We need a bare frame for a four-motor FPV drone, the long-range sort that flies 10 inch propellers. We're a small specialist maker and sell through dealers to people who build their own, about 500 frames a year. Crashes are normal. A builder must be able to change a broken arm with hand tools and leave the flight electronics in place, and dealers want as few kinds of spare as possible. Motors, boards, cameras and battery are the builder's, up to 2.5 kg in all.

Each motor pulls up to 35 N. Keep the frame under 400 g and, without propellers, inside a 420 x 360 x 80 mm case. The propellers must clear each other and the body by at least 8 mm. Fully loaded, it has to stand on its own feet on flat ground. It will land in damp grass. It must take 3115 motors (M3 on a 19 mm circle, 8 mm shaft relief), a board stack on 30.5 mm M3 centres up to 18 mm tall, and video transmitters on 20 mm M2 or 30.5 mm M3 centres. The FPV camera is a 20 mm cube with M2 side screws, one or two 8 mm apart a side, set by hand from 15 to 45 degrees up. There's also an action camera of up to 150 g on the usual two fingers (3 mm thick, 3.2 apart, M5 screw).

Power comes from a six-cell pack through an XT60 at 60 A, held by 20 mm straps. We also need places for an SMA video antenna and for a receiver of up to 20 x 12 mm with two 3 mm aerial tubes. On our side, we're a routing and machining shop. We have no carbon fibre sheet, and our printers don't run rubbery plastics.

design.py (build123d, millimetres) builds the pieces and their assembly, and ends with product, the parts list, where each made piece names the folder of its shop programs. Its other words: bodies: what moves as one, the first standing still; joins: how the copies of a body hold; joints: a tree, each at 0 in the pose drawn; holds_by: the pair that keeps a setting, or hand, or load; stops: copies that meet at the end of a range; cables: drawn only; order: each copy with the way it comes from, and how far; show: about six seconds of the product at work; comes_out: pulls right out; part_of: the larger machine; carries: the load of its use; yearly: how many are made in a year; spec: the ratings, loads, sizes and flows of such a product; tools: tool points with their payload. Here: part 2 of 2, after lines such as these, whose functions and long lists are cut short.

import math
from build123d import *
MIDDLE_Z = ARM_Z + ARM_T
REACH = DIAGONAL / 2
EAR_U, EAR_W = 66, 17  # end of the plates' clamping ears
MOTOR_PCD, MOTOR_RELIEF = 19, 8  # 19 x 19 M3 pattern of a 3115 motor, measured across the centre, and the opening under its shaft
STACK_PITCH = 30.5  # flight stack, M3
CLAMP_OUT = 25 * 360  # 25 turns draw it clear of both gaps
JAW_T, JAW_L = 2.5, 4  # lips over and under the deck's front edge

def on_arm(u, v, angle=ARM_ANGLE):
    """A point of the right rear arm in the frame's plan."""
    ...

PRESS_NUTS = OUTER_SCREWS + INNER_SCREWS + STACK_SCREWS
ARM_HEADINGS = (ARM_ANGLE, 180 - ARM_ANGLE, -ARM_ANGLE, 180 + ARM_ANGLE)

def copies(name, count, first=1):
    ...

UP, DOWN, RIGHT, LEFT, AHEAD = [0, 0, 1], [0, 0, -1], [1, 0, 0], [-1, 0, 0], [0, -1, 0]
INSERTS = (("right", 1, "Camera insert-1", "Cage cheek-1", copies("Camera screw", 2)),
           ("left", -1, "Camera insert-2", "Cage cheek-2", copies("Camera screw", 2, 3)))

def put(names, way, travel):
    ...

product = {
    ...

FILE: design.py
    "order": [
        {"group": "middle", "steps": [
            {"put": ["Middle plate-1"]},
            put(copies("Press nut", len(PRESS_NUTS)), UP, 5),
            put(copies("Standoff", 4), UP, 5),
            put(copies("Standoff screw", 4), DOWN, 12)]},
        *[{"group": f"{side} cheek", "steps": [
            {"put": [cheek]},
            put(insert, (-s, 0, 0), 12),
            put(screws, (s, 0, 0), 15)]} for side, s, insert, cheek, screws in INSERTS],
        {"group": "plug", "steps": [
            {"put": ["Plug mount-1"]},
            put(["Plug housing-1", *copies("Plug contact", 2)], DOWN, 30),
            put(copies("Plug screw", 2), UP, 12)]},
        {"group": "mount", "steps": [
            {"put": ["Action mount-1"]},
            put("Crossbar-1", RIGHT, 30),
            put("Clamp nut-1", RIGHT, 10),
            put("Clamp screw-1", LEFT, 30)]},
        {"put": ["Bottom plate-1"]},
        put("Centre key-1", UP, 10),
        put("@middle", UP, 20),
        # The stack screws join the plates, half a turn slack; each arm slides in between them, its fork on a screw, up to the key
        put(copies("Stack screw", 4), DOWN, 40),
        *[put(f"Arm-{k + 1}", (*on_arm(1, 0, h), 0), EAR_U) for k, h in enumerate(ARM_HEADINGS)],
        put(copies("Arm screw", 4), DOWN, 20),
        put(copies("Side brace", 2), DOWN, 10),
        put(copies("Brace screw", 4), DOWN, 24),
        put("Receiver holder-1", UP, 10),
        put(copies("Receiver screw", 2), DOWN, 12),
        put(copies("Tail standoff", 2), UP, 10),
        put(copies("Standoff screw", 2, 5), DOWN, 12),
        put("@right cheek", UP, 20),
        put("@left cheek", UP, 20),
        put(copies("Cage screw", 2), DOWN, 12),
        put("Nose bumper-1", DOWN, 10),
        put(copies("Bumper screw", 2), DOWN, 16),
        put("Antenna holder-1", UP, 30),
        put("@plug", UP, 25),
        put("Top deck-1", UP, 25),
        put(copies("Deck screw", 4) + copies("Standoff screw", 2, 7) + copies("Cage screw", 2, 3), UP, 12),
        {"put": ["@mount"], "path": [[0, -JAW_L - 1, 0], [0, 0, 20]]},
        put("Crossbar screw-1", RIGHT, 16),
        put("Crossbar screw-2", LEFT, 16),
        *[put(f"Arm guard-{k + 1}", (*on_arm(1, 0, h), 0), 35) for k, h in enumerate(ARM_HEADINGS)],
        put(copies("Long pad", 2) + copies("Short pad", 2), UP, 10),
    ],
    "show": [
        {"move": {"camera tilt right": 20, "camera tilt left": 20}, "seconds": 1.2},
        {"move": {"camera tilt right": -10, "camera tilt left": -10}, "seconds": 1.5},
        {"move": {"action camera clamp": CLAMP_OUT}, "seconds": 1.6},
        {"move": {"action camera clamp": 0}, "seconds": 1.4},
        {"move": {"camera tilt right": 0, "camera tilt left": 0}, "seconds": 0.7},
    ],
    "spec": {
        "grams": 356,
        "mates": [["Middle plate-1", f"holes {STACK_PITCH}"], ["Arm-1", f"PCD {MOTOR_PCD}"]],
        # full thrust of a 3115 motor on a 10 inch propeller
        "loads": [{"on": f"Arm-{k + 1}", "newtons": 35, "way": UP, "at": [*on_arm(REACH, 0, h), MIDDLE_Z]} for k, h in enumerate(ARM_HEADINGS)],
    },
}
